**Product**
A robot cell for arc welding: a six-axis welding arm and a one-axis headstock positioner that turns the work.

**Who and why**
- Structural steel fabricators weld the square cores of building columns by hand, turning each one by crane.
- They run two shifts, move machines as orders change and repair them with their own fitters.
- 120 cells a year.

**Work**
- Cores up to 500 kg, held at one end by a square spigot 250 to 550 mm across and 8 mm long.
- Centre of mass up to 300 mm in front of the faceplate and 200 mm off the axis.
- Turning circle 1,100 mm; turning speed 30°/s.
- Turning axis at most 1,250 mm above the floor, for loading.

**Arm**
- Payload 6 kg, its centre 150 mm in front of the tool face and 100 mm off its axis.
- Wrist centre reaches 1,300 mm from the swivel axis.
- Three main axes at 120°/s.
- Tool face to ISO 9409-1-40-4-M6.
- Repeatability ±0.2 mm.

**Site**
- Three-phase 200 V, shop air at 6 bar, 400 A welding current.
- Spatter, grinding dust, 5 to 40 °C.
- Floor space 2.2 × 1.5 m, without controller, welding source and cable supports.
- At most 1,200 kg without work.

**Safety and service**
- Mechanical stops end the travel of the three main axes, even from full speed.
- Welding current must not pass through bearings.
- Arm and turning axis stay aligned when the cell is moved.
- A fitter restores every axis's zero without measuring instruments.

**Maker**
A machine builder with cutting, forming, welding, machining, grinding and assembly. Its regular suppliers offer castings in iron, steel and light metal, forgings, extrusions, mouldings, sheet work, gears and standard drives.

---

**What the loads ask**

The work weighs 4.9 kN. At 200 mm off the axis it asks 4.9 × 0.2 = 0.98 kN·m of the positioner. It hangs 300 mm in front of the plate, so bearings 200 mm apart see about 20 kN at the front one, plate included.

For the arm I estimate 13 kg for the lower arm, 16 kg for the elbow, 15 kg for forearm and wrist and 5.5 kg for the wire feeder and its tray. These masses are still to be weighed.

**Where the main choices fall**

| Choice | Taken | Rejected, and why |
|---|---|---|
| Elbow drive | At the shoulder, through a crank and a parallel link | On the elbow: 16 kg of motor and reducer at 600 mm add 94 N·m, and the shoulder also bears the forearm's moment. That makes about 520 N·m of its rated 600, against 290 with the link |
| Swivel bearing | The reducer's own paired bearings, good for 2,000 N·m | A separate slewing ring: the stretched arm, at rest, tilts with only about 570 N·m. The shoulder drive's peak can make that 1,870, so the tilt from blows on the stops must still be worked out |
| Gripping | Two jaws on a right- and left-hand screw, two set by hand | Four separate jaws: every new size must be centred by measuring |
| Foundation | One welded bed for arm and positioner | Separate anchoring: each move needs a new alignment |

**A plate that dips below its own bed**

The turning axis lies 1,135 mm up and the bed's top at 520 mm. That leaves a radius of 615 mm for the work. The jaws' screw, however, ends 643 mm from the axis and sweeps down to 492 mm. The near rail therefore stops short, a slanting rail runs behind the plate, and a brace only 30 mm high closes the gap at the bottom, 42 mm under the sweep.

The bed lies at 35° to the plate. This puts the arm in front of the plate and beside the work, with its shoulder 60 mm below the turning axis. The bed is levelled by eight jack screws on a 400 mm plinth, whose stays reach the floor outside the line of the work's weight.

**Reach and torque**

Shoulder to elbow is 600 mm. Elbow to wrist is 785 mm along and 110 mm up, or 793 mm direct. The elbow opens to 150°, so the reach is √(600² + 793² + 2·600·793·cos 22°) + 100 = 1,468 mm.

| Axis | Needs, N·m | Rated, N·m | From |
|---|---|---|---|
| Swivel | 525 (75 kg·m², motor included, to 120°/s in 0.3 s) | 600 | 1.3 kW, cycloidal 121:1 |
| Shoulder | 290 | 600 | same |
| Elbow | 140 | 600 | same, through the crank |
| Roll | 16 | 50 | 200 W, belt, strain wave 100:1 |
| Bend | 16 | 38 | 200 W, belt, 80:1 |
| Twist | 6 | 21 | 200 W, belt, mitre gears, 50:1 |
| Positioner | 980 | 1,300 | 2 kW, cycloidal 171:1 |

Except at the swivel, the needs are static. The wrist figures are the payload's alone: 59 N × 0.27 m for roll and bend, 59 N × 0.1 m for twist.

The crank is 215 mm long. With the elbow fully open only half of that is lever, so the drive's peak of 1,590 N·m puts 14.8 kN into the link. Its eyes, with 6 mm of wall each side of the bearing, see a mean of 62 MPa; the peak at the bore and its fatigue aren't worked out yet. Each roller bearing there bears 53 kN at rest.

**Holding a square by its corners**

Four jaws have right-angled vees for the spigot's corners, and two M10 threads each to screw the work's end plate down. Screw heads in the vees leave 9 mm of depth for the spigot. Jaw travel puts the corners 152 to 442 mm from the axis, which suits squares of 215 to 625 mm. The spindle runs in two 110 mm taper roller bearings in a column of 320 × 175 × 12 tube. Even through the spindle's bore, the column sees under 20 MPa.

**Keeping 400 A out of the bearings**

Current returns through jaws, jumpers, plate and spindle to a copper ring with two brushes, 200 A each. The brushes stand on insulating pads and have their own cables. At the torch, a 20 mm laminate disc and insulating bushes part the mount from the tool flange.

**Pieces and processes at 120 a year**

| Pieces | Material | Process and what it asks |
|---|---|---|
| Base | cast iron | Sand cast, 8 mm walls, machined seats |
| Turret, crank | ductile iron | Sand cast; the turret also takes the stop's blow |
| Lower arm, elbow housing, forearm, wrist body, side covers | aluminium A356 | Sand cast, 1.1° draft; so few pieces don't repay a metal die |
| Plinth, bed, column | mild steel S235 | Laser-cut plate and sawn tube, welded; seats faced afterwards |
| Faceplate | mild steel S235 | Laser cut, faced on both sides, guide slots milled |
| Rear link | structural steel S355 | Laser cut, both eyes bored in one set-up |
| Jaws, spindle, tool flange | steel C45 | Milled or turned |
| Roll, cross and elbow shafts | 42CrMo4 | Turned; bearing seats of cross and elbow shafts ground |
| Motor adapters | aluminium 6061-T6 | Turned, drilled |

Motors with brakes and absolute encoders, reducers, bearings, belts, lead screw, torch, feed head, balancer and nozzle cleaner are bought.

**Wires inside, hoses outside**

The motor harness rolls in a loop round the swivel reducer, climbs through one cheek and the lower arm, and passes the roll shaft's 22 mm bore. Plugs in the elbow let the forearm come off with its own harness. The torch cable slides in a strap on a spring reel. The supply bundle hangs from a balancer on a post.

**Overruns and zeros**

A plain 25 mm pin of S355 stops the swivel. Struck 55 mm above its seat it yields at 25³/6 × 345 / 55 = 16.3 kN, takes the stretched arm's 165 J at 120°/s in about 10 mm, or 254 J at the motor's 149°/s in 16 mm, and is then renewed through a window. The drive's own push, up to 9.9 kN at the pin, has yet to be reckoned in. Shoulder and elbow meet urethane buffers. A gauge pin through a pair of reamed holes marks the zero of every axis but the twist. There, one pin in the wrist and one in the flange are set parallel.

**Assembly and service**

1. Weld plinth and bed, face the pads, level the bed.
2. Screw the swivel's reducer into the turret from below, join turret and base, and set them on the bed. The motor goes in from above.
3. Lower the arm between the cheeks; slide crank and link in from behind, and add both drives from the sides.
4. Fit the elbow, then forearm and wrist, built on the bench.
5. Screw the column down; fit spindle, drive, and the plate with its jaws, then the welding gear.

Main motors come off with their pinions, and with their brakes: first prop the arm or unload the plate. The wrist motors slide 8 mm to free their belts.

**Check against the brief**

| Target | Verdict |
|---|---|
| 500 kg, 200 mm off axis, 300 mm in front | Met: 980 of 1,300 N·m; 20 kN on a front bearing rated over 300 kN at rest |
| Spigot 250–550 mm | Met: 215–625 mm |
| Turning circle 1,100 mm | Met: 1,230 mm |
| Axis height 1,250 mm | Met: 1,135 mm |
| Positioner 30°/s | Met: motor at 855 of about 2,000 rpm |
| Payload 6 kg | Met at rest on estimated masses: shoulder 290 of 600 N·m, bend 16 of 38 |
| Reach 1,300 mm | Met: 1,468 mm |
| Main axes 120°/s | Met: 149°/s at 3,000 rpm |
| ISO tool face | Met: 50 mm rim, with six notches; recess, threads and pin hole |
| Repeatability ±0.2 mm | To be tested |
| Two shifts | Not shown: the life of reducers, link bearings and harnesses needs a sum |
| Supply: 200 V, 6 bar, 400 A | Voltage and air met; heating at 400 A to be tested |
| Spatter, dust, 5 to 40 °C | To be tested |
| Floor 2.2 × 1.5 m | Met: 1.96 × 1.32 m with the plate turning; arm and work reach beyond |
| 1,200 kg | Estimated 1,030 kg, to be weighed |
| Stops from full speed | Missed in two directions; the others to be tested |
| No current through bearings | To be measured; brushes and torch are insulated from the frame, the spindle isn't, so the source's output must stay unearthed |
| Alignment kept in a move | To be tested: one bed carries both, but its jacks can twist it |
| Zero without instruments | Met on six axes; the twist's parallel pins to be tested |

The short buffers, which end the shoulder's forward travel and the elbow's opening, are 22 mm high and can't take a full-speed blow: there the controller and brakes must slow the arm first, which is no mechanical stop. Before release both buffers must give way to 50 mm ones, on seats and against faces that bear the blow in a test, though that may cost some travel. The model still has the 22 mm ones.

Three more weak spots stay open. Leaning far forward, the arm can reach bed and stands, so the controller must bar those zones. Before the wrist bends far back, the torch must turn aside or its tail meets the forearm; the controller must enforce that too. Neither lock is in the model. At the drive's peak the crank lets its pin tilt by an estimated 14 minutes of arc, still to be tested. Cylindrical rollers stand only a few, so before release the crank must be stiffened or the pin held at both ends.

The tool face has a 50 mm rim, 5 mm long, on a 63 mm foot. The screws into the reducer stand on a 51 mm circle, so a plain 50 mm flange would have their centres 0.5 mm outside its edge. The foot holds them instead. Their heads reach 29 mm from the axis, where a tool's socket would strike them, so they are sunk 9 mm and end level with the foot's shoulder. That leaves 3 mm of steel under each head and 9 mm of thread in the reducer. The screws go in through six notches in the rim. Each notch takes 18°, which leaves 252° of rim to centre a tool.

design.py (build123d, millimetres) builds the pieces and their assembly, and ends with product, the parts list, where each made piece names the folder of its shop programs. Its other words: bodies: what moves as one, the first standing still; joins: how the copies of a body hold; joints: a tree, each at 0 in the pose drawn; loose: taken away before the rest moves; stops: copies that meet at the end of a range; loops: pins that close a linkage; couples: gears, screws, belts and cables; cables: drawn only; order: each copy with the way it comes from, and how far; show: about six seconds of the product at work; stands: false if it is held, hung or bolted down; mounted: what a wall, door or bench holds; comes_out: pulls right out; carries: the load of its use; yearly: how many are made in a year; spec: the ratings, loads, sizes and flows of such a product; drives: what moves each axis; tools: tool points with their payload; unit: two parts of one bought reducer or screw; harnesses: wires and cables with their ends, holds and runs, cut to length; tolerances: datums, sizes and fits that matter, by piece. Part 1 of 6:

FILE: design.py
"""Six-axis parallel-link arc welding robot and headstock positioner on one bed."""

from collections import namedtuple
from math import acos, atan2, cos, degrees, pi, radians, sin, tan

from build123d import *


# ---------------------------------------------------------------- standards and hole tables

PITCH = {3: 0.5, 4: 0.7, 5: 0.8, 6: 1, 8: 1.25, 10: 1.5, 12: 1.75, 16: 2}
TAP_DRILL = {3: 2.5, 4: 3.3, 5: 4.2, 6: 5, 8: 6.8, 10: 8.5, 12: 10.2, 16: 14}
CLEARANCE = {3: 3.4, 4: 4.5, 5: 5.5, 6: 6.6, 8: 9, 10: 11, 12: 13.5, 16: 18}
HEAD = {3: 5.5, 4: 7, 5: 8.5, 6: 10, 8: 13, 10: 16, 12: 18, 16: 24}
COUNTERBORE = {4: 8, 5: 10, 6: 11, 8: 15, 10: 18, 12: 20, 16: 26}
SOCKET = {3: 2.5, 4: 3, 5: 4, 6: 5, 8: 6, 10: 8, 12: 10, 16: 14}
KEY_H, KEY_DEPTH = {3: 3, 6: 6, 10: 8}, {3: 1.8, 6: 3.5, 10: 5}  # DIN 6885, by the width: height, and depth in the shaft
WAYS = {"+X": (1, 0, 0), "-X": (-1, 0, 0), "+Y": (0, 1, 0), "-Y": (0, -1, 0), "+Z": (0, 0, 1), "-Z": (0, 0, -1)}
LEAD_IN = 0.5  # chamfer on seats, spigots and shaft ends
DRAFT = 1.1  # degrees, on sand castings
UP = (Align.CENTER, Align.CENTER, Align.MIN)

Holes = namedtuple("Holes", "kind way points d depth through sink")


def holes(kind, way, level, spots, d, depth, through=False, sink=0, frame=Location()):
    """Like holes in the face that looks `way` at `level`; spots are their two other coordinates.
    kind: "tap" or "clear" (d is the screw's size, sink the depth of its counterbore), "drill", "ream", "bore" (a seat) or "mill" (a recess)."""
    k = "XYZ".index(way[1])
    points = [(frame * Pos(*spot[:k], level, *spot[k:])).position for spot in spots]
    return Holes(kind, (frame * Pos(WAYS[way])).position - frame.position, points, d, depth, through or kind == "clear", sink)


def set_hole(d, r, shaft, z=0, turn=0):
    """The tapped hole for a set screw, from the radius r to a shaft along z; unturned, it lies opposite the key."""
    return holes("tap", "-X", -r, [(0, z)], d, r - shaft / 2 + 0.5, True, frame=Rot(Z=turn))


def passage(port, depth):
    """The drilled way that leads on from a tapped port."""
    return port._replace(kind="drill", d=TAP_DRILL[port.d], depth=depth, through=True)


def polar(r, angle, at=(0, 0)):
    return at[0] + r * cos(radians(angle)), at[1] + r * sin(radians(angle))


def circle_of(count, pcd, first=0, at=(0, 0)):
    return [polar(pcd / 2, first + 360 * k / count, at) for k in range(count)]


def grid(us, vs):
    return [(u, v) for u in us for v in vs]


def both(v):
    return -v, v


def oblong(u0, u1, v0, v1, r=0):
    return [(u0, v0, r), (u1, v0, r), (u1, v1, r), (u0, v1, r)]


def clipped(u0, u1, v0, v1, c, r=0):
    return [(u0 + c, v0, r), (u1 - c, v0, r), (u1, v0 + c, r), (u1, v1 - c, r), (u1 - c, v1, r), (u0 + c, v1, r), (u0, v1 - c, r), (u0, v0 + c, r)]


CENTRE = [(0, 0)]

# ---------------------------------------------------------------- the arm's skeleton and pose

ROBOT_AT = (-422, 1018)
SHOULDER_X, SHOULDER_Z = 100, 535
ARM_L, CRANK_L, ELBOW_RISE, FOREARM_L, FLANGE_L = 600, 215, 110, 785, 100
SWIVEL, ARM_BACK, FOREARM_UP, WRIST_DOWN = -42, 31.5, 40, 33  # degrees; the base's front is -x
SHOULDER, ROLL, WRIST = (SHOULDER_X, SHOULDER_Z), (0, ELBOW_RISE), (FOREARM_L, 0)

# ---------------------------------------------------------------- bought drives

Cycloid = namedtuple("Cycloid", "flange thick pilot carrier nose pcd screw outs out_pcd out_screw seat adapter sink ratio")
ARM_GEAR = Cycloid(200, 22, 160, 130, 42, 180, 8, 8, 84, 10, 14, 20, 9, 121)
PLATE_GEAR = Cycloid(236, 52, 190, 150, 22, 212, 10, 10, 82, 12, 40, 34, 13, 171)
CARRIER_PILOT, ADAPTER_RECESS, PORT_R = 60, 8, 75
HARD_DOWEL_L, HUB_DOWEL_DEPTH = 50, 15
HUB_SCREWS, HUB_DOWELS = circle_of(ARM_GEAR.outs, ARM_GEAR.out_pcd), circle_of(2, 108, 180 / ARM_GEAR.outs)
SPINDLE_DOWELS = circle_of(2, PLATE_GEAR.out_pcd)
# The reducers' carriers are centred by their pilots and clocked by diamond pins: diameter, and the lengths of pressed shank, head and sliding tail
DIAMOND_PINS = {"10x30": (10, HUB_DOWEL_DEPTH, 15), "10x50": (10, 16, 19, HUB_DOWEL_DEPTH), "12x50": (12, 25, 25)}
SPINDLE_SCREWS = [spot for k, spot in enumerate(circle_of(PLATE_GEAR.outs, PLATE_GEAR.out_pcd)) if k % (PLATE_GEAR.outs // 2)]
PINION_D, PINION_END, PINION_BORE_L = 40, -14, 28
Servo = namedtuple("Servo", "square pcd screw core fins body cone cap cap_l")
SERVO = ("case", "rotor", "brake", "encoder")
ARM_MOTOR = Servo(130, 145, 8, 120, 146, 70, 85, 76, 125)
SWIVEL_MOTOR = ARM_MOTOR._replace(square=126, fins=0)  # passes out between the cheeks when the crank is swung up
PLATE_MOTOR = Servo(164, 176, 8, 152, 186, 104, 150, 90, 198)
MOTOR_PILOT, MOTOR_SHAFT, MOTOR_SHAFT_L = 110, 22, 40
SMALL_SQUARE, SMALL_PILOT, SMALL_PCD, SMALL_L, SMALL_CAP, SMALL_CAP_L, SMALL_SHAFT = 60, 50, 70, 105, 44, 20, 10
WAVE_FLANGE, WAVE_FLANGE_T, WAVE_BODY, WAVE_PCD = 90, 7, 72, 82
ROLL_RATIO, BEND_RATIO, TWIST_RATIO = 100, 80, 50
ROLL_GEAR_L, BEND_GEAR_L = 43, 33
ROLL_OUT_PCD, ROLL_PILOT, ROLL_PILOT_L, BEND_OUT_PCD, BEND_PILOT = 57, 34, 3, 38, 24
TWIST_D, TWIST_PILOT, TWIST_PCD, TWIST_OUT_PCD, TWIST_GEAR_L = 80, 44, 70, 51, 26
BELT_PITCH, BELT_W, BELT_RISE, PULLEY_W = 5, 9, 10.5, 11
WRIST_TEETH, ROLL_TEETH = 18, 28
PULLEYS = {"Wrist pulley": (WRIST_TEETH, SMALL_SHAFT), "Roll motor pulley": (ROLL_TEETH, SMALL_SHAFT), "Roll pulley": (ROLL_TEETH, 30)}  # teeth, bore
ROLL_SPAN, BEND_SPAN, TWIST_SPAN = 85, 305, 215
MITRE_MODULE, MITRE_TEETH, MITRE_BACK = 1.25, 20, 24
BEARINGS = {"32006": (30, 55, 17), "5004": (20, 42, 30), "7012": (60, 95, 18), "6807": (35, 47, 7), "6900": (10, 22, 6), "32022": (110, 170, 38)}
TAPERED = {"32006": 13, "32022": 29}  # width of the cup
SNAP_GROOVE_D, SNAP_RING_D, SNAP_RING_T = 40.2, 45, 1.5
CLIP_WALL, CLIPS = 2, {9: (5, 12, 9), 12: (5, 12, 9), 16: (5, 12, 9), 28: (8, 20, 12), 33: (8, 20, 12)}  # by the bore: screw, width, and from the screw to the bore
TIGHT, SLIP, BOND = 0.02, 0.02, 0.04  # on the diameter: a pressed seat, a sliding one, and one for retaining compound

# ---------------------------------------------------------------- end stops and homing

STOP_D, STOP_L, STOP_DEPTH, STOP_BOSS_R = 25, 131, 55, 26
STOP_PIN = [(STOP_D - 2 * SLIP, STOP_L)], [], -STOP_DEPTH
# Shoulder and elbow run end-on into urethane. A long buffer takes 150 J in 20 mm, at 15 kN; it stands square to the arm's back when squeezed by BUFFER_SQUEEZE.
BUFFERS = {"Buffer": (32, 24, 22, 8, 12), "Long buffer": (40, 40, 50, 10, 14)}  # across its foot and its tip, height, and the stud's size and length
BUFFER_SQUEEZE, ARM_BACK_X = 12, -44.5
BUFFER_SEAT_X = ARM_BACK_X + BUFFER_SQUEEZE - BUFFERS["Long buffer"][2]
SHOULDER_RANGE, ELBOW_RANGE = (-60, 145), (40, 150)  # degrees forward of upright, and between the arms
# An axis is at its home angle when a gauge pin passes its pair of reamed holes: the turret to the front, the lower arm
# 45 degrees back, the forearm level and unrolled, the wrist 90 degrees down, the flange's hole beside the wrist's, the plate upright.
HOME_SWIVEL, HOME_BACK, HOME_D, WRIST_HOME_D, PLATE_HOME_D = 180, 45, 6, 4, 10

# ---------------------------------------------------------------- base

FOOT_HALF, FOOT_NOSE, FOOT_T, FOOT_BOLTS = 235, 257, 20, 360
DRUM_R, DRUM_H, IRON_WALL, BASE_FLOOR = 193, 155, 8, 20
RIM_R, RIM_Z, SWIVEL_SEAT = 182.5, 172, 165  # the rim makes a labyrinth with the turret's skirt
FOOT_PAD, FOOT_PAD_Z = [(208, -156, 4), (208, -214, 4), (232, -214, 4), (253, -192, 4), (253, -156, 4)], 26
NOSE_X, BOX_L, HATCH_X = 225, 46, -204
NOSE = [(-108, 22), (108, 22), (108, 112, 6), (62, 140, 6), (-62, 140, 6), (-108, 112, 6)]
NOSE_MOUTH = [(-86, 30, 6), (86, 30, 6), (86, 108, 6), (56, 128, 6), (-56, 128, 6), (-86, 108, 6)]
BOX_SCREWS = grid(both(97), (36, 102))
BOX_SOCKETS = [(-52, 68), (8, 68)]
# The battery board hangs under the cover over nose and box, and lifts out with it through a window
BOARD_X, BOARD_SIZE, BOARD_HOLES, STANDOFF = 232, (46, 68), grid(both(18), both(29)), (4.2, 8)
WINDOW_X, WINDOW_HALF, BOX_WALL = 200, 48, 7
NOSE_COVER_T, NOSE_COVER_LEG, NOSE_SCREWS_X, NOSE_SCREW_DOWN = 1.5, 50, (191, 236), 42
NOSE_KNEE, NOSE_TOP = NOSE[3][:2]
NOSE_FALL = degrees(atan2(NOSE_TOP - NOSE[2][1], NOSE[2][0] - NOSE_KNEE))
NOSE_SLOPES = {s: Pos(Y=s * NOSE_KNEE) * Rot(X=-s * NOSE_FALL) for s in (1, -1)}
COVER_CROWN, COVER_FLANK = [(194, 20), (185, 58)], [(185, 4), (164, NOSE_COVER_LEG)]  # its edge along the drum: x, and y or the way down the slope
NOSE_BOLTS = [holes("clear", "+Z", NOSE_COVER_T, grid(NOSE_SCREWS_X, [s * NOSE_SCREW_DOWN]), 4, NOSE_COVER_T, frame=slope) for s, slope in NOSE_SLOPES.items()]
STANDOFF_HOLES = holes("drill", "+Z", NOSE_COVER_T, [(BOARD_X + u, v) for u, v in BOARD_HOLES], STANDOFF[0], NOSE_COVER_T, True)
BOX_SEAT = Plane.YZ.offset(NOSE_X).location
NOSE_TAPS, BOX_TAPS = [[holes("tap", "+Z", 0, [(x, s * NOSE_SCREW_DOWN)], 4, 8, frame=seat.inverse() * Pos(Z=NOSE_TOP) * slope) for s, slope in NOSE_SLOPES.items()]
                       for x, seat in zip(NOSE_SCREWS_X, (Location(), BOX_SEAT))]
HOLDER_HOLES = [(6, 23.2), (-6, -23.2)]  # for the cell holder
HATCH, HATCH_SCREWS = oblong(-50, 50, 28, 148, 4), grid(both(41), (38, 138))
FENDER_R, FENDER_H = 144, 38  # a ramped fender over the hatch keeps the harness's loop off its edges
HATCH_BOLTS = holes("clear", "+Z", 2, HATCH_SCREWS, 5, 2)
# The turret stands on the swivel reducer's own bearings; a cone leads their moment from the pedestal into the floor
PEDESTAL_R, PEDESTAL_Z, PEDESTAL_T, CONE_R = 66, SWIVEL_SEAT - ARM_GEAR.adapter - ARM_GEAR.thick - ARM_GEAR.nose, 23, 114
FOOT_SPOTS, FOOT_DOWELS = grid(both(FOOT_BOLTS / 2), both(FOOT_BOLTS / 2)), [(-212, 150), (150, 212)]
SWIVEL_STOP_R, SWIVEL_STOP_TURN, SWIVEL_STOP_Z, SWIVEL_LUG_W, SWIVEL_HOME = 160, 90, 120, 28, 120
SWIVEL_STOP = holes("ream", "+Z", SWIVEL_STOP_Z, [polar(SWIVEL_STOP_R, SWIVEL_STOP_TURN)], STOP_D, STOP_DEPTH)
STOP_SET = holes("tap", "+X", DRUM_R, [(0, SWIVEL_STOP_Z - STOP_DEPTH / 2)], 8, DRUM_R - SWIVEL_STOP_R - STOP_D / 2 + 0.5, True, frame=Rot(Z=SWIVEL_STOP_TURN))
BASE_SEATS, BASE_BOLTS = holes("mill", "+Z", FOOT_T, FOOT_SPOTS, 32, 1), holes("clear", "+Z", FOOT_T - 1, FOOT_SPOTS, 16, FOOT_T - 1)
PEDESTAL_BOLTS = holes("clear", "-Z", PEDESTAL_Z - PEDESTAL_T, HUB_SCREWS, 10, PEDESTAL_T, sink=5)
BASE_CLIP_TURN = 55
BASE_CLIP = holes("tap", "+Z", BASE_FLOOR, [polar(CONE_R + 11, BASE_CLIP_TURN)], 5, BASE_FLOOR - 8, True)
EARTH_SEAT_D, BASE_EARTH_AT = 20, [(236, 150)]  # the seats of the earth studs are left bare
BASE_EARTH_SEAT, BASE_EARTH = holes("mill", "+Z", FOOT_T, BASE_EARTH_AT, EARTH_SEAT_D, 2), holes("tap", "+Z", FOOT_T - 2, BASE_EARTH_AT, 6, 12)
BASE_PLUGS = [holes("tap", "+X", DRUM_R + 1, [(0, z)], 8, 12, True, frame=Rot(Z=a)) for a, z in ((-152, 134), (-98, 36), (-39, 60))]
BASE_HOLES = [
    holes("bore", "+Z", PEDESTAL_Z, CENTRE, CARRIER_PILOT, PEDESTAL_T, True),
    BASE_EARTH_SEAT,
    holes("ream", "+Z", PEDESTAL_Z, HUB_DOWELS, 10, HUB_DOWEL_DEPTH),
    holes("ream", "+Z", FOOT_T, FOOT_DOWELS, 12, FOOT_T, True),
    holes("ream", "+X", RIM_R, [(0, SWIVEL_SEAT)], HOME_D, IRON_WALL + 2, True, frame=Rot(Z=SWIVEL_HOME + HOME_SWIVEL)),
    holes("tap", "+X", NOSE_X, BOX_SCREWS, 6, 12),
    holes("tap", "-X", HATCH_X, HATCH_SCREWS, 5, 10),
    SWIVEL_STOP, STOP_SET, BASE_BOLTS, PEDESTAL_BOLTS, BASE_CLIP, BASE_EARTH, *BASE_PLUGS, *NOSE_TAPS]
BOX_BOLTS = holes("clear", "+Z", BOX_L, BOX_SCREWS, 6, BOX_L, sink=6)
SOCKET_SCREWS = grid(both(20), both(20))
BOX_EARTH = holes("tap", "+Z", BOX_L, [(97, 69)], 6, 12)
BOX_HOLES = [holes("mill", "+Z", BOX_L, BOX_SOCKETS, 40, BOX_WALL, True), BOX_BOLTS, BOX_EARTH,
             holes("tap", "+Z", BOX_L, [(y + u, z + v) for y, z in BOX_SOCKETS for u, v in SOCKET_SCREWS], 4, BOX_WALL, True)]

# ---------------------------------------------------------------- turret

SKIRT_R, SKIRT_Z, LEDGE_Z, DECK_Z, TURRET_FLOOR = 204, 157, 210, 282, 200
SKIRT_GROOVE = [(0, 161), (6, 166, 2), (0, 173)]  # depth and z: it cores the skirt out and is the labyrinth's chamber
CHEEK_IN, CHEEK_OUT, CHEEK_FLAT, SHOULDER_R = 65, 120, 155, 101
# z, then x of the rear edge, of the flat's two ends and of the front edge, then y of the flat and of the edges
CHEEK = [(196, -168, -120, 122, 184, 155, 113), (280, -149, -104, 106, 184, 155, 114), (355, -116, -78, 92, 185, 152, 114),
         (440, -62, -26, 136, 190, 121, 111), (535, -32, 4, 160, 197, 116, 107)]
CHEEK_EAR = [(-36, 470, 10), (-36, 612, 14), (70, 612), (70, 470)]
DOME = [(0, 190), (202, 190), (192, 244, 50), (164, DECK_Z, 8), (0, DECK_Z)]
REAR_BOX = oblong(-232, -150, SKIRT_Z, 256, 6)
CHEEK_BOSSES = grid(both(55), (235, 343))
LOOP_R = 122  # the harness's way
EAR_Z, EAR_Y, BARREL_PAD = 610, 113, oblong(82, 112, 620, 639, 2)
EYE_TAPS = holes("tap", "+Z", EAR_Z, grid([-6], both(90)), 12, 23)
# The harness climbs in the far cheek and slants into the arm's hub, beside the plane in which the link swings
SHOULDER_AXIS = Pos(SHOULDER_X, 0, SHOULDER_Z)
HUB_LUG, HUB_CLIP_AT, HUB_CLIP_LEAN, CHEEK_CLIP_AT, CHEEK_CLIP_Y = SHOULDER_AXIS * Rot(Y=48), (-8, 66, -143), 28, (-22, 280), 144
HUB_CLIP_LUG = oblong(HUB_CLIP_AT[0] - 10, HUB_CLIP_AT[0], HUB_CLIP_AT[2] - 10, 2 - SHOULDER_R, 2)
TURRET_CLIPS = [holes("tap", "-Z", SWIVEL_SEAT + 15, [(0, -111)], 5, 12), holes("tap", "+Z", LEDGE_Z + 8, [(-150, 0)], 5, 10),
                holes("tap", "+Y", CHEEK_FLAT, [CHEEK_CLIP_AT], 5, CHEEK_FLAT - CHEEK_CLIP_Y, True), holes("tap", "+X", HUB_CLIP_AT[0], [HUB_CLIP_AT[1:]], 5, 10, True, frame=HUB_LUG)]
# Forward, the lower arm meets the buffer on the dome; backward, a long one on a shelf behind the far cheek
SHELF_LEAN, REAR_LEVER, REAR_BUFFER_Y, STOP_SHELF_T = 68, 125, 35, 25
REAR_SEAT = SHOULDER_AXIS * Rot(Y=-SHELF_LEAN) * Pos(BUFFER_SEAT_X, 0, REAR_LEVER) * Rot(Y=90)
REAR_TAP = holes("tap", "+Z", 0, [(0, REAR_BUFFER_Y)], 10, STOP_SHELF_T, True, frame=REAR_SEAT)
STOP_WINDOW_D, STOP_WINDOW_TURN = 40, 315  # the swivel's stop pin is lifted out through the floor here
ARM_HOME, CRANK_HOME = (-88, 63), (-122, 0)  # from the shoulder
DOME_PAD = Pos(186, 0, 249) * Rot(Y=62)
DOME_TAP = holes("tap", "+Z", 3, CENTRE, 8, 16, True, frame=DOME_PAD)
# Grease goes from a nipple into the room behind the cheek's seal, through the reducer, and out at a plug in the motor's adapter
# The seal lies against a lip of the cheek; O-rings close both faces of the reducer's flange and of the spacer
SEAL_Y, SEAL_W, SEAL_LIP_D, NIPPLE_Y = CHEEK_IN + 2.5, 7.5, 148, 78.5
PILOT_RING_D, PILOT_RING_SINK = ARM_GEAR.pilot + 5.6, 1.5
NIPPLE_TAPS = holes("tap", "+X", SHOULDER_X + SHOULDER_R + 1, grid(both(NIPPLE_Y), [SHOULDER_Z]), 6, 23, True)
TURRET_HOLES = [
    holes("bore", "-Z", SWIVEL_SEAT - 3, CENTRE, ARM_GEAR.flange, 3),
    holes("tap", "-Z", SWIVEL_SEAT, circle_of(12, ARM_GEAR.pcd, 15), 8, 20),
    holes("ream", "+X", SKIRT_R, [(0, SWIVEL_SEAT)], HOME_D, 19, True, frame=Rot(Z=SWIVEL_HOME)),
    *[holes("ream", way, y, [spot], HOME_D, EAR_Y - CHEEK_IN, True, frame=SHOULDER_AXIS) for way, y, spot in (("+Y", EAR_Y, ARM_HOME), ("-Y", -EAR_Y, CRANK_HOME))],
    holes("tap", "+X", SKIRT_R + 3, grid([0], (172, 192)), 8, 10),
    *[table for way, s in (("+Y", 1), ("-Y", -1)) for table in (
        holes("mill", way, s * (CHEEK_OUT + 6), [SHOULDER], 2 * SHOULDER_R + 4, 6),
        holes("mill", way, s * CHEEK_OUT, [SHOULDER], PILOT_RING_D, PILOT_RING_SINK),
        holes("bore", way, s * (CHEEK_OUT - PILOT_RING_SINK), [SHOULDER], ARM_GEAR.pilot, CHEEK_OUT - PILOT_RING_SINK - SEAL_Y),
        holes("tap", way, s * CHEEK_OUT, circle_of(12, ARM_GEAR.pcd, 15, SHOULDER), 8, 19),
        holes("tap", way, s * (CHEEK_FLAT + 5), CHEEK_BOSSES, 10, 18, True),
        holes("tap", way, s * (SKIRT_R + 3), grid([0], (172, 192)), 8, 10))],
    EYE_TAPS, DOME_TAP, REAR_TAP, NIPPLE_TAPS, *TURRET_CLIPS]

# ---------------------------------------------------------------- lower arm, crank and link

HUB_R, HUB_HALF, SLOT_HALF, ALU_WALL = 73, 62, 18, 7
FORK_IN, FORK_OUT, FORK_R, FORK_BORE, CROTCH_Z = 60, 95, 52, 55, 452
# z, x of the back and of the front, half the width, corner radius
ARM_SHAFT = [(20, -52, 63, 61, 14), (125, -45, 60, 61, 14), (230, -43, 57, 61, 14), (320, -41, 57, 61, 14), (390, -36, 62, 73, 10), (460, -36, 65, 76, 8)]
PRONG = [(-50, 600), (-40, 442), (-28, 352, 42), (68, 346, 22), (68, 463), (74, 522, 70), (47, 618)]
PRONG_POCKET = [(-35, 556, 8), (-16, 366, 30), (56, 361, 14), (55, 465), (60, 522, 50), (46, 568, 7), (6, 537, 50)]
CRANK_RELIEF, RELIEF_Y = [(100, 30), (40, 80, 40), (-5, 84, 20), (-70, 165), (-110, 165), (-110, -100), (100, -100)], -39
ARM_PADS = [((-60, -29), (80, 200)), ((42, 70), (262, 322))]  # x and z: the walls are 15 thick where the buffers meet them
HUB_SLOT = [(120, 33), (44, 33, 8), (44, 110), (-30, 110), (-30, 55, 8), (-120, 55), (-120, -120), (120, -120)]
ARM_WEBS, WEB_X = (140, 332), 8  # bridges for the harness's grommets
BUFFER_TAP = holes("tap", "-X", -46, [(0, 392)], 8, 18, True)
CAP_SCREWS = circle_of(2, 74, 90, (0, 0))
ARM_HOLES = [
    holes("bore", "+Y", HUB_HALF, CENTRE, CARRIER_PILOT, 5),
    holes("tap", "+Y", HUB_HALF, HUB_SCREWS, 10, 31),
    holes("ream", "+Z", HUB_HALF, HUB_DOWELS, 10, HUB_DOWEL_DEPTH, frame=Rot(X=-90)),
    holes("ream", "+Y", ARM_SHAFT[1][3], [ARM_HOME], HOME_D, ALU_WALL + 1, True, frame=Rot(Y=HOME_BACK)),
    holes("drill", "-Z", ARM_WEBS[0], [(WEB_X, 0)], 22, 8, True),
    holes("drill", "+Z", ARM_WEBS[1] + 8, [(WEB_X, 0)], 22, 8, True),
    *[table for way, s in (("+Y", 1), ("-Y", -1)) for table in (
        holes("bore", way, s * FORK_OUT, [(0, ARM_L)], FORK_BORE, FORK_OUT - FORK_IN, True),
        holes("tap", way, s * FORK_OUT, [(u, ARM_L + v) for u, v in CAP_SCREWS], 6, 14))],
    holes("tap", "+X", 68, [(-46, 439)], 4, 16, True),
    BUFFER_TAP]
CRANK_R, CRANK_END_R, CRANK_T, CRANK_DEEP, PIN_GRIP, PIN_SEAT_D = 72, 29, 20, 45, 60, 36  # clear of the arm's hub, its body reaches to the link
PIN_D, LINK_BORE, CLEVIS_HALF = *BEARINGS["5004"][:2], BEARINGS["5004"][2] / 2
CRANK_BOSS = HUB_HALF - CLEVIS_HALF
PIN_SINK = HUB_HALF + CLEVIS_HALF - PIN_GRIP
CRANK_LEAN, CRANK_LEVER = 34, 170  # its buffer meets the arm's back as the elbow closes
CRANK_SEAT = Rot(Z=CRANK_LEAN) * Pos(CRANK_LEVER, BUFFER_SEAT_X)
CRANK_TAP = holes("tap", "+Y", 0, [(0, 24)], 10, 17, frame=CRANK_SEAT * Rot(X=DRAFT))
CRANK_WEB = [(0, -70), (66, -74), (124, -30), (124, 11), (34, 62)]
CRANK_BODY = [(58, -76, 10), (84, -75, 40), (CRANK_L + 32, -20, 27), *[(*tuple((CRANK_SEAT * Pos(u)).position)[:2], r) for u, r in ((36, 8), (-22, 4))], (124, 14, 30), (34, -44)]
CRANK_HOLES = [
    holes("bore", "-Z", 0, CENTRE, CARRIER_PILOT, 5),
    holes("tap", "-Z", 0, HUB_SCREWS, 10, CRANK_T, True),
    holes("ream", "+Z", 0, HUB_DOWELS, 10, HUB_DOWEL_DEPTH, frame=Rot(Y=180)),
    holes("ream", "+Z", 0, [CRANK_HOME], HOME_D, 12, frame=Rot(Y=180)),
    holes("mill", "-Z", 0, [(CRANK_L, 0)], PIN_SEAT_D, PIN_SINK),
    holes("ream", "+Z", CRANK_BOSS, [(CRANK_L, 0)], PIN_D, CRANK_BOSS - PIN_SINK, True),
    CRANK_TAP]
# The drive's peak puts 14.8 kN into the link with the elbow stretched; each eye's roller bearing bears 53 kN at rest
LINK_T, LINK_EYE_R, LINK_NECK, LINK_W, LINK_WIDE = 20, 27, 30, 42, (265, 515)
LINK_EYES = [(0, 0), (ARM_L, 0)]
LINK_SEATS = holes("bore", "+Z", LINK_T, LINK_EYES, LINK_BORE - TIGHT, LINK_T, True)

# Turned pieces: (diameter, length) steps outside, the same inside
SPACER_T = CHEEK_OUT - ARM_GEAR.nose - HUB_HALF
OUTPUT_SPACER = [(59.97, 4), (ARM_GEAR.carrier, SPACER_T)], [], -4  # solid, to keep the grease in; the cheek's seal runs on its ground rim
SPACER_RING = 122  # the bore of the O-rings in its faces
SPACER_HOLES = [holes("bore", "+Z", SPACER_T, CENTRE, CARRIER_PILOT, 5), holes("clear", "+Z", SPACER_T, HUB_SCREWS, 10, SPACER_T), holes("ream", "+Z", SPACER_T, HUB_DOWELS, 10, SPACER_T, True)]
PIN_COLLAR, PIN_HEX, PIN_HEX_H = 3, 17, 5
LINK_PIN = [(16, 27), (PIN_D - SLIP, PIN_GRIP - 1), (30, PIN_COLLAR), (20, PIN_HEX_H)], [], -PIN_GRIP - 26
PIN_THREAD = (-PIN_GRIP - 26, -PIN_GRIP - 2.6)
# The elbow's bearings stand back to back in the housing's boss, and a ground spacer between the cones sets their preload.
# Their thrust closes through the shaft; the prongs, tied by it, bear radial load only
ELBOW_HEAD_Z, ELBOW_FLATS, ELBOW_CUP_Y, ELBOW_SEAL = 82, 30, 32, (40, 55, 7)
ELBOW_CONE_Y = ELBOW_CUP_Y + BEARINGS["32006"][2]
ELBOW_SHAFT = [(30 - SLIP, 2 * ELBOW_HEAD_Z - 1), (36, 5)], [], 1 - ELBOW_HEAD_Z  # slid in; its end screw clamps bushes, cones and spacer against the head
ELBOW_SHAFT_TAP = holes("tap", "-Z", 1 - ELBOW_HEAD_Z, CENTRE, 8, 18)
ELBOW_WASHER = [(36, 4)], [(CLEARANCE[8], 4)], 0
ELBOW_SPACER = [(37, 2 * ELBOW_CUP_Y)], [(30.2, 2 * ELBOW_CUP_Y)], -ELBOW_CUP_Y
FORK_BUSH = [(ELBOW_SEAL[0], FORK_IN - ELBOW_CONE_Y), (FORK_BORE - BOND, ELBOW_HEAD_Z - FORK_IN)], [(30, ELBOW_HEAD_Z - ELBOW_CONE_Y)], ELBOW_CONE_Y
PULLER_TAPS = holes("tap", "+Z", ELBOW_HEAD_Z, circle_of(2, 43), 5, 10)
ELBOW_CAP = [(54.9, 12.5), (88, 5)], [(46, 12.5)], -12.5
CAP_BOLTS = holes("clear", "+Z", 5, CAP_SCREWS, 6, 5, sink=3)

# ---------------------------------------------------------------- elbow housing and roll drive

ELBOW_HALF, ELBOW_TOP, ELBOW_REAR, MOUTH_HALF = 80, 194, -284, 63
ELBOW_SIDE = [(60, 198, 12), (-208, 198, 30), (-289, 164, 20), (-289, 14, 26), (-170, 12, 40), (-90, 32, 40), (60, 34, 12)]
REAR_BEND, REAR_SLOPE = 160, 23  # the rear cover's knee: its height, and degrees
PIVOT_R, PIVOT_HALF, PIVOT_BOSS_R, PIVOT_CORE = 42, 57, 36, 48
PIVOT_WEB = [(-52, 42), (-PIVOT_R, -PIVOT_R, 40), (34, -PIVOT_R, 40), (80, 46)]
# The tail is as wide as the housing and tapers to its tip; its horns reach forward on both sides of the roll motor
TAIL = [(-281, 24), (-276, -2, 10), (-230, -35, 24), (-194, -29, 5), (-186, -2), (-186, 24)]
TAIL_HORN = [(-192, -6), (-183, 4, 12), (-160, 15), (-160, 24), (-192, 24)]
TAIL_HALF, TAIL_ROOT_Z, CLEVIS_PAD_R, CLEVIS_ROOF = 73, 12, 14, LINK_EYE_R + 3
TAIL_TAPERS = {-1: 12, 1: 45}  # degrees, on the near flank and on the far one
LINK_SLOT = oblong(-268, -175, -50, CLEVIS_ROOF)
TAIL_POCKET, TAIL_POCKET_Y = [(-269, 30), (-267, 2, 6), (-236, -20, 6), (-236, 30)], (-60, -25)
BELT_SLOT_X, BELT_SLOT_HALF, PIN_TAP_L = -186, 66, 27  # the link's pin goes in from the far side, into a blind thread in the near cheek
PIN_HOLE = holes("ream", "+Y", PIN_GRIP / 2, [(-CRANK_L, 0)], PIN_D, PIN_GRIP)
PIN_TAP = holes("tap", "+Y", -PIN_GRIP / 2, [(-CRANK_L, 0)], 16, PIN_TAP_L)
FORK_ROOM = [(0, 0), (86, 0, 6), (86, 42, 6), (0, 42)]  # where the prongs' front edges pass as the elbow closes
SWELL, SWELL_H, SWELL_FALL = [(-92, 40, 8), (-170, 20, 30), (-225, 20, 8), (-122, 150, 8)], 4, 3.5  # it runs out into the side at so many degrees
NECK_R, NECK_END, NECK_SEAT, NECK_RECESS = 74, 255, 160, 8.4  # the retainer stands 0.4 off the recess, and so clamps the rings
NECK_COVER_X, NECK_COVER_L, NECK_COVER_T, NECK_COVER_ARC = 68, 184, 0.8, 196
GEAR_WALL, GEAR_WALL_T = -165, 18
ROLL_MOTOR_Z = ELBOW_RISE - ROLL_SPAN
ROLL_HOME_R, BEND_HOME_R = 67.5, 51
NUT_WINDOW, NUT_SLEEVE_L = oblong(104, 148, 146, 215, 6), 16  # a hook spanner swings here, over the lock nut
LID, LID_T, LID_SCREWS = oblong(-204, 52, -69, 69, 6), 6, grid((-190, -20, 38), both(60))
REAR_SCREWS, REAR_T = grid(both(60), (42, 146)), 2
REAR_FROM, REAR_KNEE, REAR_LEG, REAR_HALF = 24, REAR_BEND + 1, 84, 69
REAR_BOLTS = holes("clear", "+Z", REAR_T, [(z, y) for y, z in REAR_SCREWS], 5, REAR_T)
PLATE_SCREWS, MOTOR_PLATE_T = grid((11, 30), both(39)), 3
SLACKEN, TIGHTEN = 8, 2  # a wrist motor's travel; slid inward it frees 16 mm of belt, which then lifts over a pulley's flange
MOTOR_SEAT_TOP = ROLL_MOTOR_Z + 39 + SLACKEN
# The round roll motor is screwed by its face to a bell, which shrouds the pulley and whose sills close the housing's floor
ROLL_MOTOR_R, ROLL_CAP_R, ROLL_MOTOR_PILOT, ROLL_MOTOR_PCD, ROLL_STATOR = 30, 27, 28, 42, (-46, -24)
BELL_FLOOR, BELL_H, BELL_BORE_R, BELL_SILL, BELL_EAR, BELL_SINK_D = 4, 19, 26.5, (-8, 0), (38, 46), 8.96
BELL_NOTCH_HALF, BELL_NOTCH_FLOOR = 12, 8  # the rear link swings into this notch as the elbow closes on its buffer
BELL_BOLTS = holes("clear", "+Z", BELL_FLOOR, circle_of(4, ROLL_MOTOR_PCD, 45), 4, BELL_FLOOR)
BELL_PILOT = holes("mill", "+Z", BELL_FLOOR, CENTRE, ROLL_MOTOR_PILOT + 0.1, BELL_FLOOR, True)
SMALL_BOLTS = holes("clear", "+Z", MOTOR_PLATE_T, circle_of(4, SMALL_PCD, 45), 4, MOTOR_PLATE_T)
NECK_SCREWS, NECK_SCREW_TURN = [(80, 0), (240, 0)], 87
NECK_BOLTS = [holes("clear", "+Z", NECK_R + NECK_COVER_T, NECK_SCREWS, 5, 2, frame=Rot(X=a)) for a in both(NECK_SCREW_TURN)]
NECK_TAPS = [holes("tap", "+Z", NECK_R, NECK_SCREWS, 5, 9, frame=Pos(0, *ROLL) * Rot(X=a)) for a in both(NECK_SCREW_TURN)]
# The roll bearings run in grease between two lip seals. It goes in by the spacer's rear channel and out by its front one
ROLL_SEAL, ROLL_LIP_D, ROLL_SPACER_X, CHANNEL_W = (70, 85, 8), 78, NECK_SEAT + BEARINGS["7012"][2], 16
CHANNELS = (0.5 * CHANNEL_W, 2.5 * CHANNEL_W)
REAR_SEAL_SEAT = holes("bore", "+X", NECK_SEAT, [ROLL], ROLL_SEAL[1], ROLL_SEAL[2] + 1)
NECK_PORTS = [holes("tap", "+Z", NECK_R, [(ROLL_SPACER_X + z, 0)], 6, 10, frame=Pos(0, *ROLL) * Rot(X=-112)) for z in CHANNELS]
NECK_PASSAGES = [passage(port, NECK_R - BEARINGS["7012"][1] / 2 + 1) for port in NECK_PORTS]
# The harness curls round the pivot's boss in a pocket, and enters by a grommet in the slanting wall that closes it
ENTRY, ENTRY_AT, ENTRY_T, ENTRY_HALF = Rot(Y=-45), (52, 8), 8, 24
ENTRY_HOLE = holes("drill", "-Z", -ENTRY_T / 2, [ENTRY_AT], 22, ENTRY_T, True, frame=ENTRY)
MOTOR_GAP, CURB_Z, STRIP_W = 2, 42, 8  # a curb follows the roll motor's sides, and a squeezed sponge strip fills the gap
WALL_TOP = 168
WALL_CLIP = holes("tap", "+Z", WALL_TOP, [(GEAR_WALL + GEAR_WALL_T / 2, 26)], 5, 9)  # the forearm's harness passes over the gear wall
BRACKET_PAD, BRACKET_Y, BRACKET_T, BRACKET_SCREWS = oblong(-268, -204, 92, 128, 6), 85, 6, grid((-254, -218), [110])  # for the welding bundle
BRACKET, BRACKET_CLIP_AT = oblong(-372, -206, 92, 128, 6), (-356, 110)
BRACKET_HOLES = [holes("clear", "+Z", BRACKET_T, BRACKET_SCREWS, 8, BRACKET_T), holes("tap", "+Z", BRACKET_T, [BRACKET_CLIP_AT], 8, BRACKET_T, True)]
ELBOW_HOLES = [
    *[holes("bore", way, y, CENTRE, BEARINGS["32006"][1] - 2 * TIGHT, PIVOT_HALF - ELBOW_CUP_Y) for way, y in zip(("-Y", "+Y"), both(PIVOT_HALF))],
    holes("mill", "+Y", ELBOW_HALF, [(-CRANK_L, 0)], PIN_SEAT_D, ELBOW_HALF - PIN_GRIP / 2),
    holes("mill", "+X", NECK_END, [ROLL], 122, NECK_RECESS),
    holes("bore", "+X", NECK_END - NECK_RECESS, [ROLL], BEARINGS["7012"][1] + SLIP, NECK_END - NECK_RECESS - NECK_SEAT),
    holes("tap", "+X", NECK_END - NECK_RECESS, circle_of(6, 108, 30, ROLL), 5, 11),
    holes("mill", "-X", GEAR_WALL, [ROLL], WAVE_FLANGE + 1, WAVE_FLANGE_T),
    holes("bore", "-X", GEAR_WALL + WAVE_FLANGE_T, [ROLL], WAVE_BODY, GEAR_WALL_T - WAVE_FLANGE_T, True),
    holes("tap", "-X", GEAR_WALL + WAVE_FLANGE_T, circle_of(8, WAVE_PCD, 22.5, ROLL), 4, GEAR_WALL_T - WAVE_FLANGE_T, True),
    holes("tap", "-X", GEAR_WALL, [(v, ROLL_MOTOR_Z + u) for u, v in PLATE_SCREWS], 4, 10),
    holes("ream", "+X", NECK_END, [(ROLL_HOME_R, ELBOW_RISE)], WRIST_HOME_D, 8),
    holes("tap", "+Y", BRACKET_Y, BRACKET_SCREWS, 8, BRACKET_Y - ELBOW_HALF + ALU_WALL, True),
    holes("tap", "-X", ELBOW_REAR, REAR_SCREWS, 5, 10),
    holes("tap", "+Z", ELBOW_TOP, LID_SCREWS, 6, 12),
    WALL_CLIP, *NECK_TAPS, *NECK_PASSAGES, *NECK_PORTS]
ROLL_END, ROLL_FLANGE, ROLL_FLANGE_D, ROLL_FLANGE_PCD, ROLL_SEAT, BUSH_L = -108, 274, 110, 92, 38, 18
ROLL_SHAFT = [(ROLL_SEAT - SLIP, 34), (44, 204), (60, 17), (60 + TIGHT, 97), (70, 18), (ROLL_FLANGE_D - 0.1, 12)], [(22, 382)], ROLL_END
ROLL_THREAD = (130, 147)  # M60x2
ROLL_KEY = (10, 28, ROLL_END + 17)  # DIN 6885: width, length, middle
ROLL_BOLTS = holes("clear", "-Z", ROLL_FLANGE - 12, circle_of(6, ROLL_FLANGE_PCD, 30), 6, 12)
NUT_SLEEVE = [(ROLL_SEAL[0], NUT_SLEEVE_L)], [(60.15, NUT_SLEEVE_L)], 0
ROLL_SPACER = [(92, CHANNEL_W), (94.8, CHANNEL_W), (92, CHANNEL_W)], [(84, 3 * CHANNEL_W)], 0
SPACER_PORTS = [holes("drill", way, x, grid([0], CHANNELS), 5, 5, True) for way, x in zip(("-X", "+X"), both(46))]
ROLL_RETAINER = [(94.95, 3), (121, 8)], [(ROLL_SEAL[1], ROLL_SEAL[2] + 1), (ROLL_LIP_D, 2)], -3
RETAINER_BOLTS = holes("clear", "+Z", 8, circle_of(6, 108, 30), 5, 8, sink=5)
# The hub's solid flange is centred on the reducer's pilot. Its neck is slit through the keyway, so that two screws close it on both shaft and key
HUB_FLANGE_T, HUB_L, HUB_NECK_R, EAR_HALF, EAR_TOP, HUB_SLIT, HUB_SLIT_Z = 10, 43, 24, 9, 33.5, 2, 15
ROLL_HUB = [(70, HUB_L)], [(ROLL_PILOT, ROLL_PILOT_L), (ROLL_SEAT, HUB_L - ROLL_PILOT_L)], 0
HUB_BOLTS = holes("clear", "+Z", HUB_FLANGE_T, circle_of(6, ROLL_OUT_PCD, 30), 4, HUB_FLANGE_T)
EAR_SCREWS = grid([29], (23, 36))
EAR_BOLTS = holes("clear", "+Y", EAR_HALF, EAR_SCREWS, 5, EAR_HALF - HUB_SLIT / 2)
EAR_TAPS = holes("tap", "-Y", -EAR_HALF, EAR_SCREWS, 5, EAR_HALF - HUB_SLIT / 2, True)
GUIDE_TUBE = [(19, 68), (ROLL_SEAT + 0.05, 8)], [(16, 76)], -68

# ---------------------------------------------------------------- forearm and wrist

FORE_ROOT, FORE_HALF, FORE_R, COVER_X, CROTCH_X, GAP_HALF = 257, 58, 56, 395, 646, 41
FORE_NECK = [(FORE_ROOT - 6, 0), (FORE_ROOT - 6, 73), (268, 73, 8), (296, 58, 50), (345, 55), (345, 0)]
FORE_FLARE = [(318, 50, 50, 46), (356, 61, 56, 32), (COVER_X - 1, 67, 57, 6)]  # x, half width, half height, corner radius
FORE_ROOM = [(300, 30, 30, 26), (345, 47, 45, 30), (405, 49, 49, 10), (CROTCH_X - 8, 49, 49, 10)]
FORE_LUG = oblong(300, 316, 45, 80, 3)
BEND_MOTOR_X, TWIST_MOTOR_X = FOREARM_L - BEND_SPAN, FOREARM_L - TWIST_SPAN
COVER_H, COVER_WALL = 21, 3.5
COVER_SCREWS = [*grid((430, 665), both(49)), (FOREARM_L + 50, 0)]
COVER_BOLTS = holes("clear", "+Z", COVER_H, COVER_SCREWS, 4, COVER_H, sink=8)
PAD_TAPS = holes("tap", "-Z", -FORE_R - 3, grid([425], both(35)), 6, 11, True)
FORE_HOLES = [
    holes("bore", "-X", FORE_ROOT, CENTRE, ROLL_FLANGE_D, ROLL_FLANGE - FORE_ROOT),
    holes("tap", "-X", ROLL_FLANGE, circle_of(6, ROLL_FLANGE_PCD, 30), 6, 15),
    *[table for way, s, motor in (("+Y", 1, BEND_MOTOR_X), ("-Y", -1, TWIST_MOTOR_X)) for table in (
        holes("mill", way, s * FORE_HALF, [WRIST], WAVE_FLANGE + 1, WAVE_FLANGE_T),
        holes("bore", way, s * (FORE_HALF - WAVE_FLANGE_T), [WRIST], WAVE_BODY, 10, True),
        holes("tap", way, s * (FORE_HALF - WAVE_FLANGE_T), circle_of(8, WAVE_PCD, 22.5, WRIST), 4, 10, True),
        holes("tap", way, s * FORE_HALF, [(motor + u, v) for u, v in PLATE_SCREWS], 4, 10, True),
        holes("tap", way, s * FORE_HALF, COVER_SCREWS, 4, 8))],
    holes("ream", "-X", FORE_ROOT, [(ROLL_HOME_R, 0)], WRIST_HOME_D, 27, True),
    holes("ream", "+Y", FORE_HALF, [(FOREARM_L, -BEND_HOME_R)], WRIST_HOME_D, FORE_HALF - GAP_HALF, True),
    PAD_TAPS]
WRIST_R, WRIST_HALF, WRIST_NOSE, WRIST_NOSE_R, TRUNNION_PCD = 46, 39, 62, 43, 60
BEND_FACE = FORE_HALF - BEND_GEAR_L
WRIST_BOLTS = holes("clear", "-Y", BEND_FACE - 10, circle_of(10, BEND_OUT_PCD, 18), 4, 10, sink=4.5)
WRIST_PLUG = holes("tap", "-Z", -WRIST_NOSE_R, [(24, 0)], 6, 10)  # for the mitre gears' grease

WRIST_HOLES = [
    holes("mill", "+Y", WRIST_HALF, CENTRE, WAVE_BODY + 2, WRIST_HALF - BEND_FACE),
    holes("bore", "-Y", -WRIST_HALF, CENTRE, 50, WRIST_HALF + BEND_FACE - 10),
    holes("bore", "-Y", BEND_FACE - 10, CENTRE, BEND_PILOT, 10, True),
    holes("tap", "-Y", -WRIST_HALF, circle_of(4, TRUNNION_PCD, 45), 4, 9),
    holes("bore", "+X", WRIST_NOSE, CENTRE, TWIST_PILOT, 34),
    holes("mill", "+X", WRIST_NOSE - 34, CENTRE, 29, 10),
    holes("tap", "+X", WRIST_NOSE, circle_of(6, TWIST_PCD, 30), 4, 10),
    holes("ream", "+Y", WRIST_HALF, [(BEND_HOME_R, 0)], WRIST_HOME_D, 8),
    WRIST_BOLTS, passage(WRIST_PLUG, 30), WRIST_PLUG]
TRUNNION = [(49.97, 13), (70, 7), (38, 3), (35.01, 9)], [(18, 3), (22 + BOND, 29)], WRIST_HALF - 13
TRUNNION_BOLTS = holes("clear", "+Z", WRIST_HALF + 7, circle_of(4, TRUNNION_PCD, 45), 4, 7, sink=4)
WRIST_RETAINER = [(WAVE_BODY - 0.03, 3), (WAVE_FLANGE, WAVE_FLANGE_T)], [(47 + SLIP, 8), (43, 2)], -WAVE_FLANGE_T - 3
WAVE_BOLTS = holes("clear", "+Z", 0, circle_of(8, WAVE_PCD, 22.5), 4, WAVE_FLANGE_T)
CROSS_SHAFT = [(SMALL_SHAFT + 0.01, 24), (13, 17), (SMALL_SHAFT + 0.01, 22)], [], 11
CROSS_KEYS = [(3, 8, 18), (3, 8, FORE_HALF + BELT_RISE)]
MITRE_SPACER = [(13.5, 5)], [(10.1, 5)], MITRE_BACK  # sets the mounting distance
TOOL_FLANGE = [(63, 7), (50, 5)], [(25, 12)], -12  # ISO 9409-1-40-4-M6; the foot holds the reducer's screws, whose heads pass the rim by notches and end level with the foot's shoulder
TOOL_SCREWS, TOOL_DOWEL = circle_of(4, 40, 45), [(20, 0)]
FLANGE_BOLTS = holes("clear", "+Z", 0, [polar(TWIST_OUT_PCD / 2, a) for a in (20, 90, 160, 200, 270, 340)], 4, 12, sink=9)
FLANGE_HOLES = [holes("tap", "+Z", 0, TOOL_SCREWS, 6, 12, True), holes("ream", "+Z", 0, TOOL_DOWEL, 6, 12, True), FLANGE_BOLTS]
FLANGE_HOME = holes("ream", "+X", 31.5, [(0, -8.5)], WRIST_HOME_D, 5)

# ---------------------------------------------------------------- torch, feeder and hanger

TORCH_AT, TORCH_TILT, TORCH_SHANK, NECK_BEND, NECK_KNEE, NECK_L = (262, 138), 12, 32, 32, 71, 49
# An insulating disc lies between flange and mount; both have the spigot and the holes of ISO 9409-1-40-4-M6
TORCH_DISC_D, TORCH_DISC_T, SPIGOT, SPIGOT_L = 72, 20, 24.96, 5
TORCH_DISC = [(SPIGOT, SPIGOT_L), (TORCH_DISC_D, TORCH_DISC_T)], [], -SPIGOT_L
# No metal bridges the disc: the four M6 stand in insulating bushes, and flange and mount each have a short dowel of their own
TORCH_BUSH_L, TORCH_BUSH_T, TORCH_WASHER_T, TORCH_DOWEL_DEPTH = 20, 2, 1.6, 10
TORCH_BUSH = [(8.5, TORCH_BUSH_L), (14, TORCH_BUSH_T)], [(6.2, TORCH_BUSH_L + TORCH_BUSH_T)], -TORCH_BUSH_L
TORCH_DISC_HOLES = [holes("mill", "+Z", TORCH_DISC_T, CENTRE, 25, SPIGOT_L + 1), holes("clear", "+Z", TORCH_DISC_T, TOOL_SCREWS, 8, TORCH_DISC_T),
                    holes("ream", "+Z", TORCH_DISC_T, TOOL_DOWEL, 6, TORCH_DISC_T, True)]
MOUNT_HALF, MOUNT_T, MOUNT_STEP, UPRIGHT_T = 26, 30, 62, 13
MOUNT, MOUNT_SCREWS = oblong(*both(MOUNT_HALF), -30, 116, 3), grid(both(17), [80])
MOUNT_BOLTS = holes("clear", "+Z", MOUNT_T, TOOL_SCREWS, 8, MOUNT_T, sink=18)
UPRIGHT_BOLTS = holes("clear", "-Z", MOUNT_T - UPRIGHT_T, MOUNT_SCREWS, 8, UPRIGHT_T)
MOUNT_DOWEL = holes("ream", "-Z", 0, TOOL_DOWEL, 6, TORCH_DOWEL_DEPTH)
# The arm is welded up from a round foot, a bar with the clamp's seat, and a cheek with a stub; its sizes are x and z from the wrist's centre
TORCH_FOOT_X, TORCH_FOOT_Z, TORCH_FOOT_R, TORCH_FOOT_T, TORCH_FOOT_TOP = FLANGE_L + TORCH_DISC_T + MOUNT_T, 92, 30, 16, 113
TORCH_FOOT_TAPS = holes("tap", "+Z", TORCH_FOOT_T, MOUNT_SCREWS, 8, TORCH_FOOT_T, True)
TORCH_ARM_T, TORCH_ARM_Z, TORCH_LIP, TORCH_LIP_H, CLAMP_DROP = 30, (88, 102), (26, 34), 14, 28
TORCH_SLOPE = Pos(*TORCH_AT) * Rot(Z=-TORCH_TILT) * Pos(Y=-CLAMP_DROP)
TORCH_SEAT_T, STOP_SCREW_L, STOP_NUT_H = 14, 20, 5.2
TORCH_ARM_BOLTS = holes("clear", "-Y", -TORCH_SEAT_T, grid(both(10), [TORCH_ARM_T / 2]), 6, TORCH_SEAT_T, frame=TORCH_SLOPE)
TORCH_STOP = holes("tap", "+X", TORCH_LIP[1], [(TORCH_LIP_H / 2, TORCH_ARM_T / 2)], 6, TORCH_LIP[1] - TORCH_LIP[0], True, frame=TORCH_SLOPE)  # its screw sets the torch lengthwise
TORCH_CHEEK, TORCH_CHEEK_T = [(219, 107, 1), (219, 76, 17), (255, 76, 17), (255, 107, 1)], 20
TORCH_STUB_D, TORCH_STUB_L, TORCH_STUB_AT = 14, 38, (-TORCH_ARM_T / 2 - TORCH_CHEEK_T / 2, 100)
# The leather boot over the torch's couplings: how far behind the clamp each section lies, its sag and its radius
BOOT = [(86, 0, 24), (98, 0, 24.5), (118, 0, 26), (138, 0, 26.5), (158, 2, 28), (176, 11, 32), (194, 18, 37), (210, 11, 35), (230, 4, 37),
        (266, 6, 29), (285, 4, 22), (314, 10, 28), (338, 0, 18)]
BOOT_BEND_R, BOOT_DROOP = 150, 41  # behind the torch it bends aside with the cable
BOOT_T, BOOT_TIES = 1.5, (0, 10)  # it is tied at these sections
CLAMP_HALF, CLAMP_TOP, CLAMP_L, CLAMP_SLIT = 24, 30, 40, 3
CLAMP = oblong(-CLAMP_HALF, CLAMP_HALF, -CLAMP_DROP, CLAMP_TOP, 1)
CLAMP_BOLTS = holes("clear", "+X", CLAMP_HALF, grid([23], both(10)), 5, CLAMP_HALF - CLAMP_SLIT / 2, sink=8)
TORCH_KEY_R, TORCH_KEY_TURN = 21.5, 225  # a dowel clocks the torch in its clamp
TORCH_KEY = holes("ream", "-Z", -CLAMP_L / 2, [polar(TORCH_KEY_R, TORCH_KEY_TURN)], 6, 10)
CLAMP_HOLES = [holes("bore", "+Z", CLAMP_L / 2, CENTRE, TORCH_SHANK, CLAMP_L, True), CLAMP_BOLTS,
               holes("tap", "-X", -CLAMP_HALF, grid([23], both(10)), 5, CLAMP_HALF - CLAMP_SLIT / 2, True), holes("tap", "-Y", -CLAMP_DROP, grid([0], both(10)), 6, 13, True), TORCH_KEY]
# The feed head stands in an open tray of folded sheet, in which its hoses lie
TRAY_T, TRAY_HALF, TRAY_REAR, TRAY_FRONT = 2, 50, -266, -27
TRAY_SIDE = [(TRAY_FRONT, 27, 3), (-69, 80, 3), (-97, 80, 6), (-118, 55, 6), (TRAY_REAR, 55, 8)]
FEEDER_SCREWS, FEEDER_FOOT_T = [(-189, -8), (-189, 37), (-84, -8), (-46, 37)], 10
TRAY_BOLTS = holes("clear", "+Z", TRAY_T, FEEDER_SCREWS, 6, TRAY_T)
BULKHEAD, FEEDER_WIRE, FEEDER_TAIL = (-72, -62), (12, 122), -296  # x of the bulkhead's faces, y and z of the wire, x of the inlet
FEEDER_BOOT, FEEDER_GUARD, GUARD_D = 84, 170, 26  # x where the outlet ends, and the rubber guard that keeps the torch cable from kinking there
FEED_ROLL_R, FEED_ROLLS_X, FEED_CHEEK_Y, KNOB_X, PRESSURE_ARM_Z = 15, (-152, -118), (20, 30), -106, (154, 164)
FEEDER_COUPLINGS, COUPLING_ENDS, SENSOR_SOCKET = [(-28, 126), (-28, 97)], (-118, -38), (18, -28, 64)
GAS_INLET, CURRENT_INLET, LEAD_INLET = (-160, -27, 70), (-176, 0, 48), (-88, -30, 147)
HANGER_AT, HANGER_D, HANGER_FOOT_H, HANGER_SCREWS = (16, 35), 10, 26, grid([0], both(16))
HANGER_ROD, HANGER_BEND_R = [(0, 0), (0, 58), (190, 22), (300, 236)], 25
HANGER_TURN = Rot(Z=-32)  # the rod reaches to the side on which the torch cable's slack hangs
HANGER_LEAN = degrees(atan2(*(b - a for a, b in zip(*HANGER_ROD[2:]))))
HANGER_TIP = HANGER_TURN * Pos(HANGER_ROD[3][0], 0, HANGER_ROD[3][1]) * Rot(Y=HANGER_LEAN)
HANGER_PEG, PEG_L = HANGER_TIP * Rot(Z=40) * Pos(0, -HANGER_D / 2, -108) * Rot(X=90), 36
REEL_AT, STRAP_BORE, STRAP_T = (38, 3, 42), 32, 1.5
STRAP = Plane((372, -196, 196), z_dir=(0.15, -1, -0.25)).location  # from the hanger's foot
REEL_MOUTH = Pos(STRAP.position) * Rot(Y=FOREARM_UP) * Pos(Z=42)  # plumb over the strap
STRAP_DROP, REEL_CORD = 8, 250  # the cord that is out, and what more the reel pays out
HANGER_BOLTS = holes("clear", "+Z", HANGER_FOOT_H, HANGER_SCREWS, 6, HANGER_FOOT_H, sink=7)
HANGER_HOLES = [holes("drill", "+Z", HANGER_FOOT_H, CENTRE, HANGER_D + 0.2, HANGER_FOOT_H, True), HANGER_BOLTS]
LID_BOLTS = holes("clear", "+Z", LID_T, LID_SCREWS, 6, LID_T)
LID_HOLES = [LID_BOLTS, holes("tap", "+Z", LID_T, FEEDER_SCREWS + [(HANGER_AT[0], HANGER_AT[1] + v) for _, v in HANGER_SCREWS], 6, LID_T, True)]

# ---------------------------------------------------------------- plinth and bed: u across, v along

BED_TURN, BED_SHIFT = 35, -10
PLINTH_H, PLINTH_V, PLINTH_L, PLINTH_W, PLINTH_T, PLINTH_WEB = 400, -520, 1910, 200, 10, 6
# The plinth's H-beams are welded up from plate, as the saw stocks no rolled section of this size
PLINTH_U, PLINTH_RIBS, PLINTH_TIES, PLINTH_STAYS = (40, 400), (-200, 300, 750, 1200), (-420, 420, 1180), (-100, 840)
HAND_HOLE_D = 220  # in the ties: the way to the grease outlet under the swivel reducer
TUBE, TUBE_WALL, TUBE_R, BED_W, BED_FOOT_T = 100, 4, 8, 400, 20
BED_NEAR, BED_NOTCH, BED_FAR, BED_KNEE, END_CAP_T = -465, 170, 1330, -197, 5
LOCK_WASHER_T = 0.7
PLINTH_STUD = holes("tap", "+Z", PLINTH_WEB, [(PLINTH_V + PLINTH_L - 50, 60)], 6, PLINTH_WEB, True)  # for the protective earth
BED_TOP = PLINTH_H + BED_FOOT_T + TUBE
CROSS_V, NOTCH_W, BRACE_U, BRACE_H = (790, 1275), 50, 85, 30
TREAD, TREAD_T = oblong(88, 368, 226, 762, 3), 5
SEAT_PADS = grid((32, 385), (225, 770))
BED_FEET = [(0, 825, 0), (0, 1200, 0), (0, 165, 0), (BED_W, 825, 180), (BED_W - 30, BED_FAR, -90), (BED_W, 165, 180), (BED_W + 10, -420, 180), (0, -400, 0)]
HOLD_DOWN, JACK = (-28, -42), (-28, 42)
BED_FOOT_HOLES = [holes("clear", "+Z", BED_FOOT_T, [HOLD_DOWN], 16, BED_FOOT_T), holes("tap", "+Z", BED_FOOT_T, [JACK], 16, BED_FOOT_T, True)]
LUG, LUG_T, LUG_EYE = [(0, 0), (0, 104), (-52, 104, 4), (-80, 76, 4), (-80, 0)], 12, (-40, 66)
ROBOT_PAD, ROBOT_PAD_T, DOWEL_DEPTH = clipped(-256, 215, -248, 248, 42, 4), 20, 14
GUIDE_PINS = grid([-FOOT_HALF - 7], both(160))  # the foot is lowered along these
ROBOT_PAD_HOLES = [holes("tap", "+Z", ROBOT_PAD_T, FOOT_SPOTS, 16, ROBOT_PAD_T, True), holes("ream", "+Z", ROBOT_PAD_T, FOOT_DOWELS + GUIDE_PINS, 12, DOWEL_DEPTH)]
PAD_STOCK = 2  # milled off the pads once the bed is welded

# ---------------------------------------------------------------- positioner

AXIS_Z, COLUMN_X, COLUMN_D, COLUMN_W, COLUMN_WALL, COLUMN_TOP, COLUMN_FOOT_T = 1135, 225, 175, 320, 12, 1300, 15
COLUMN_PAD_T, FOOT_STOCK = 20, 3
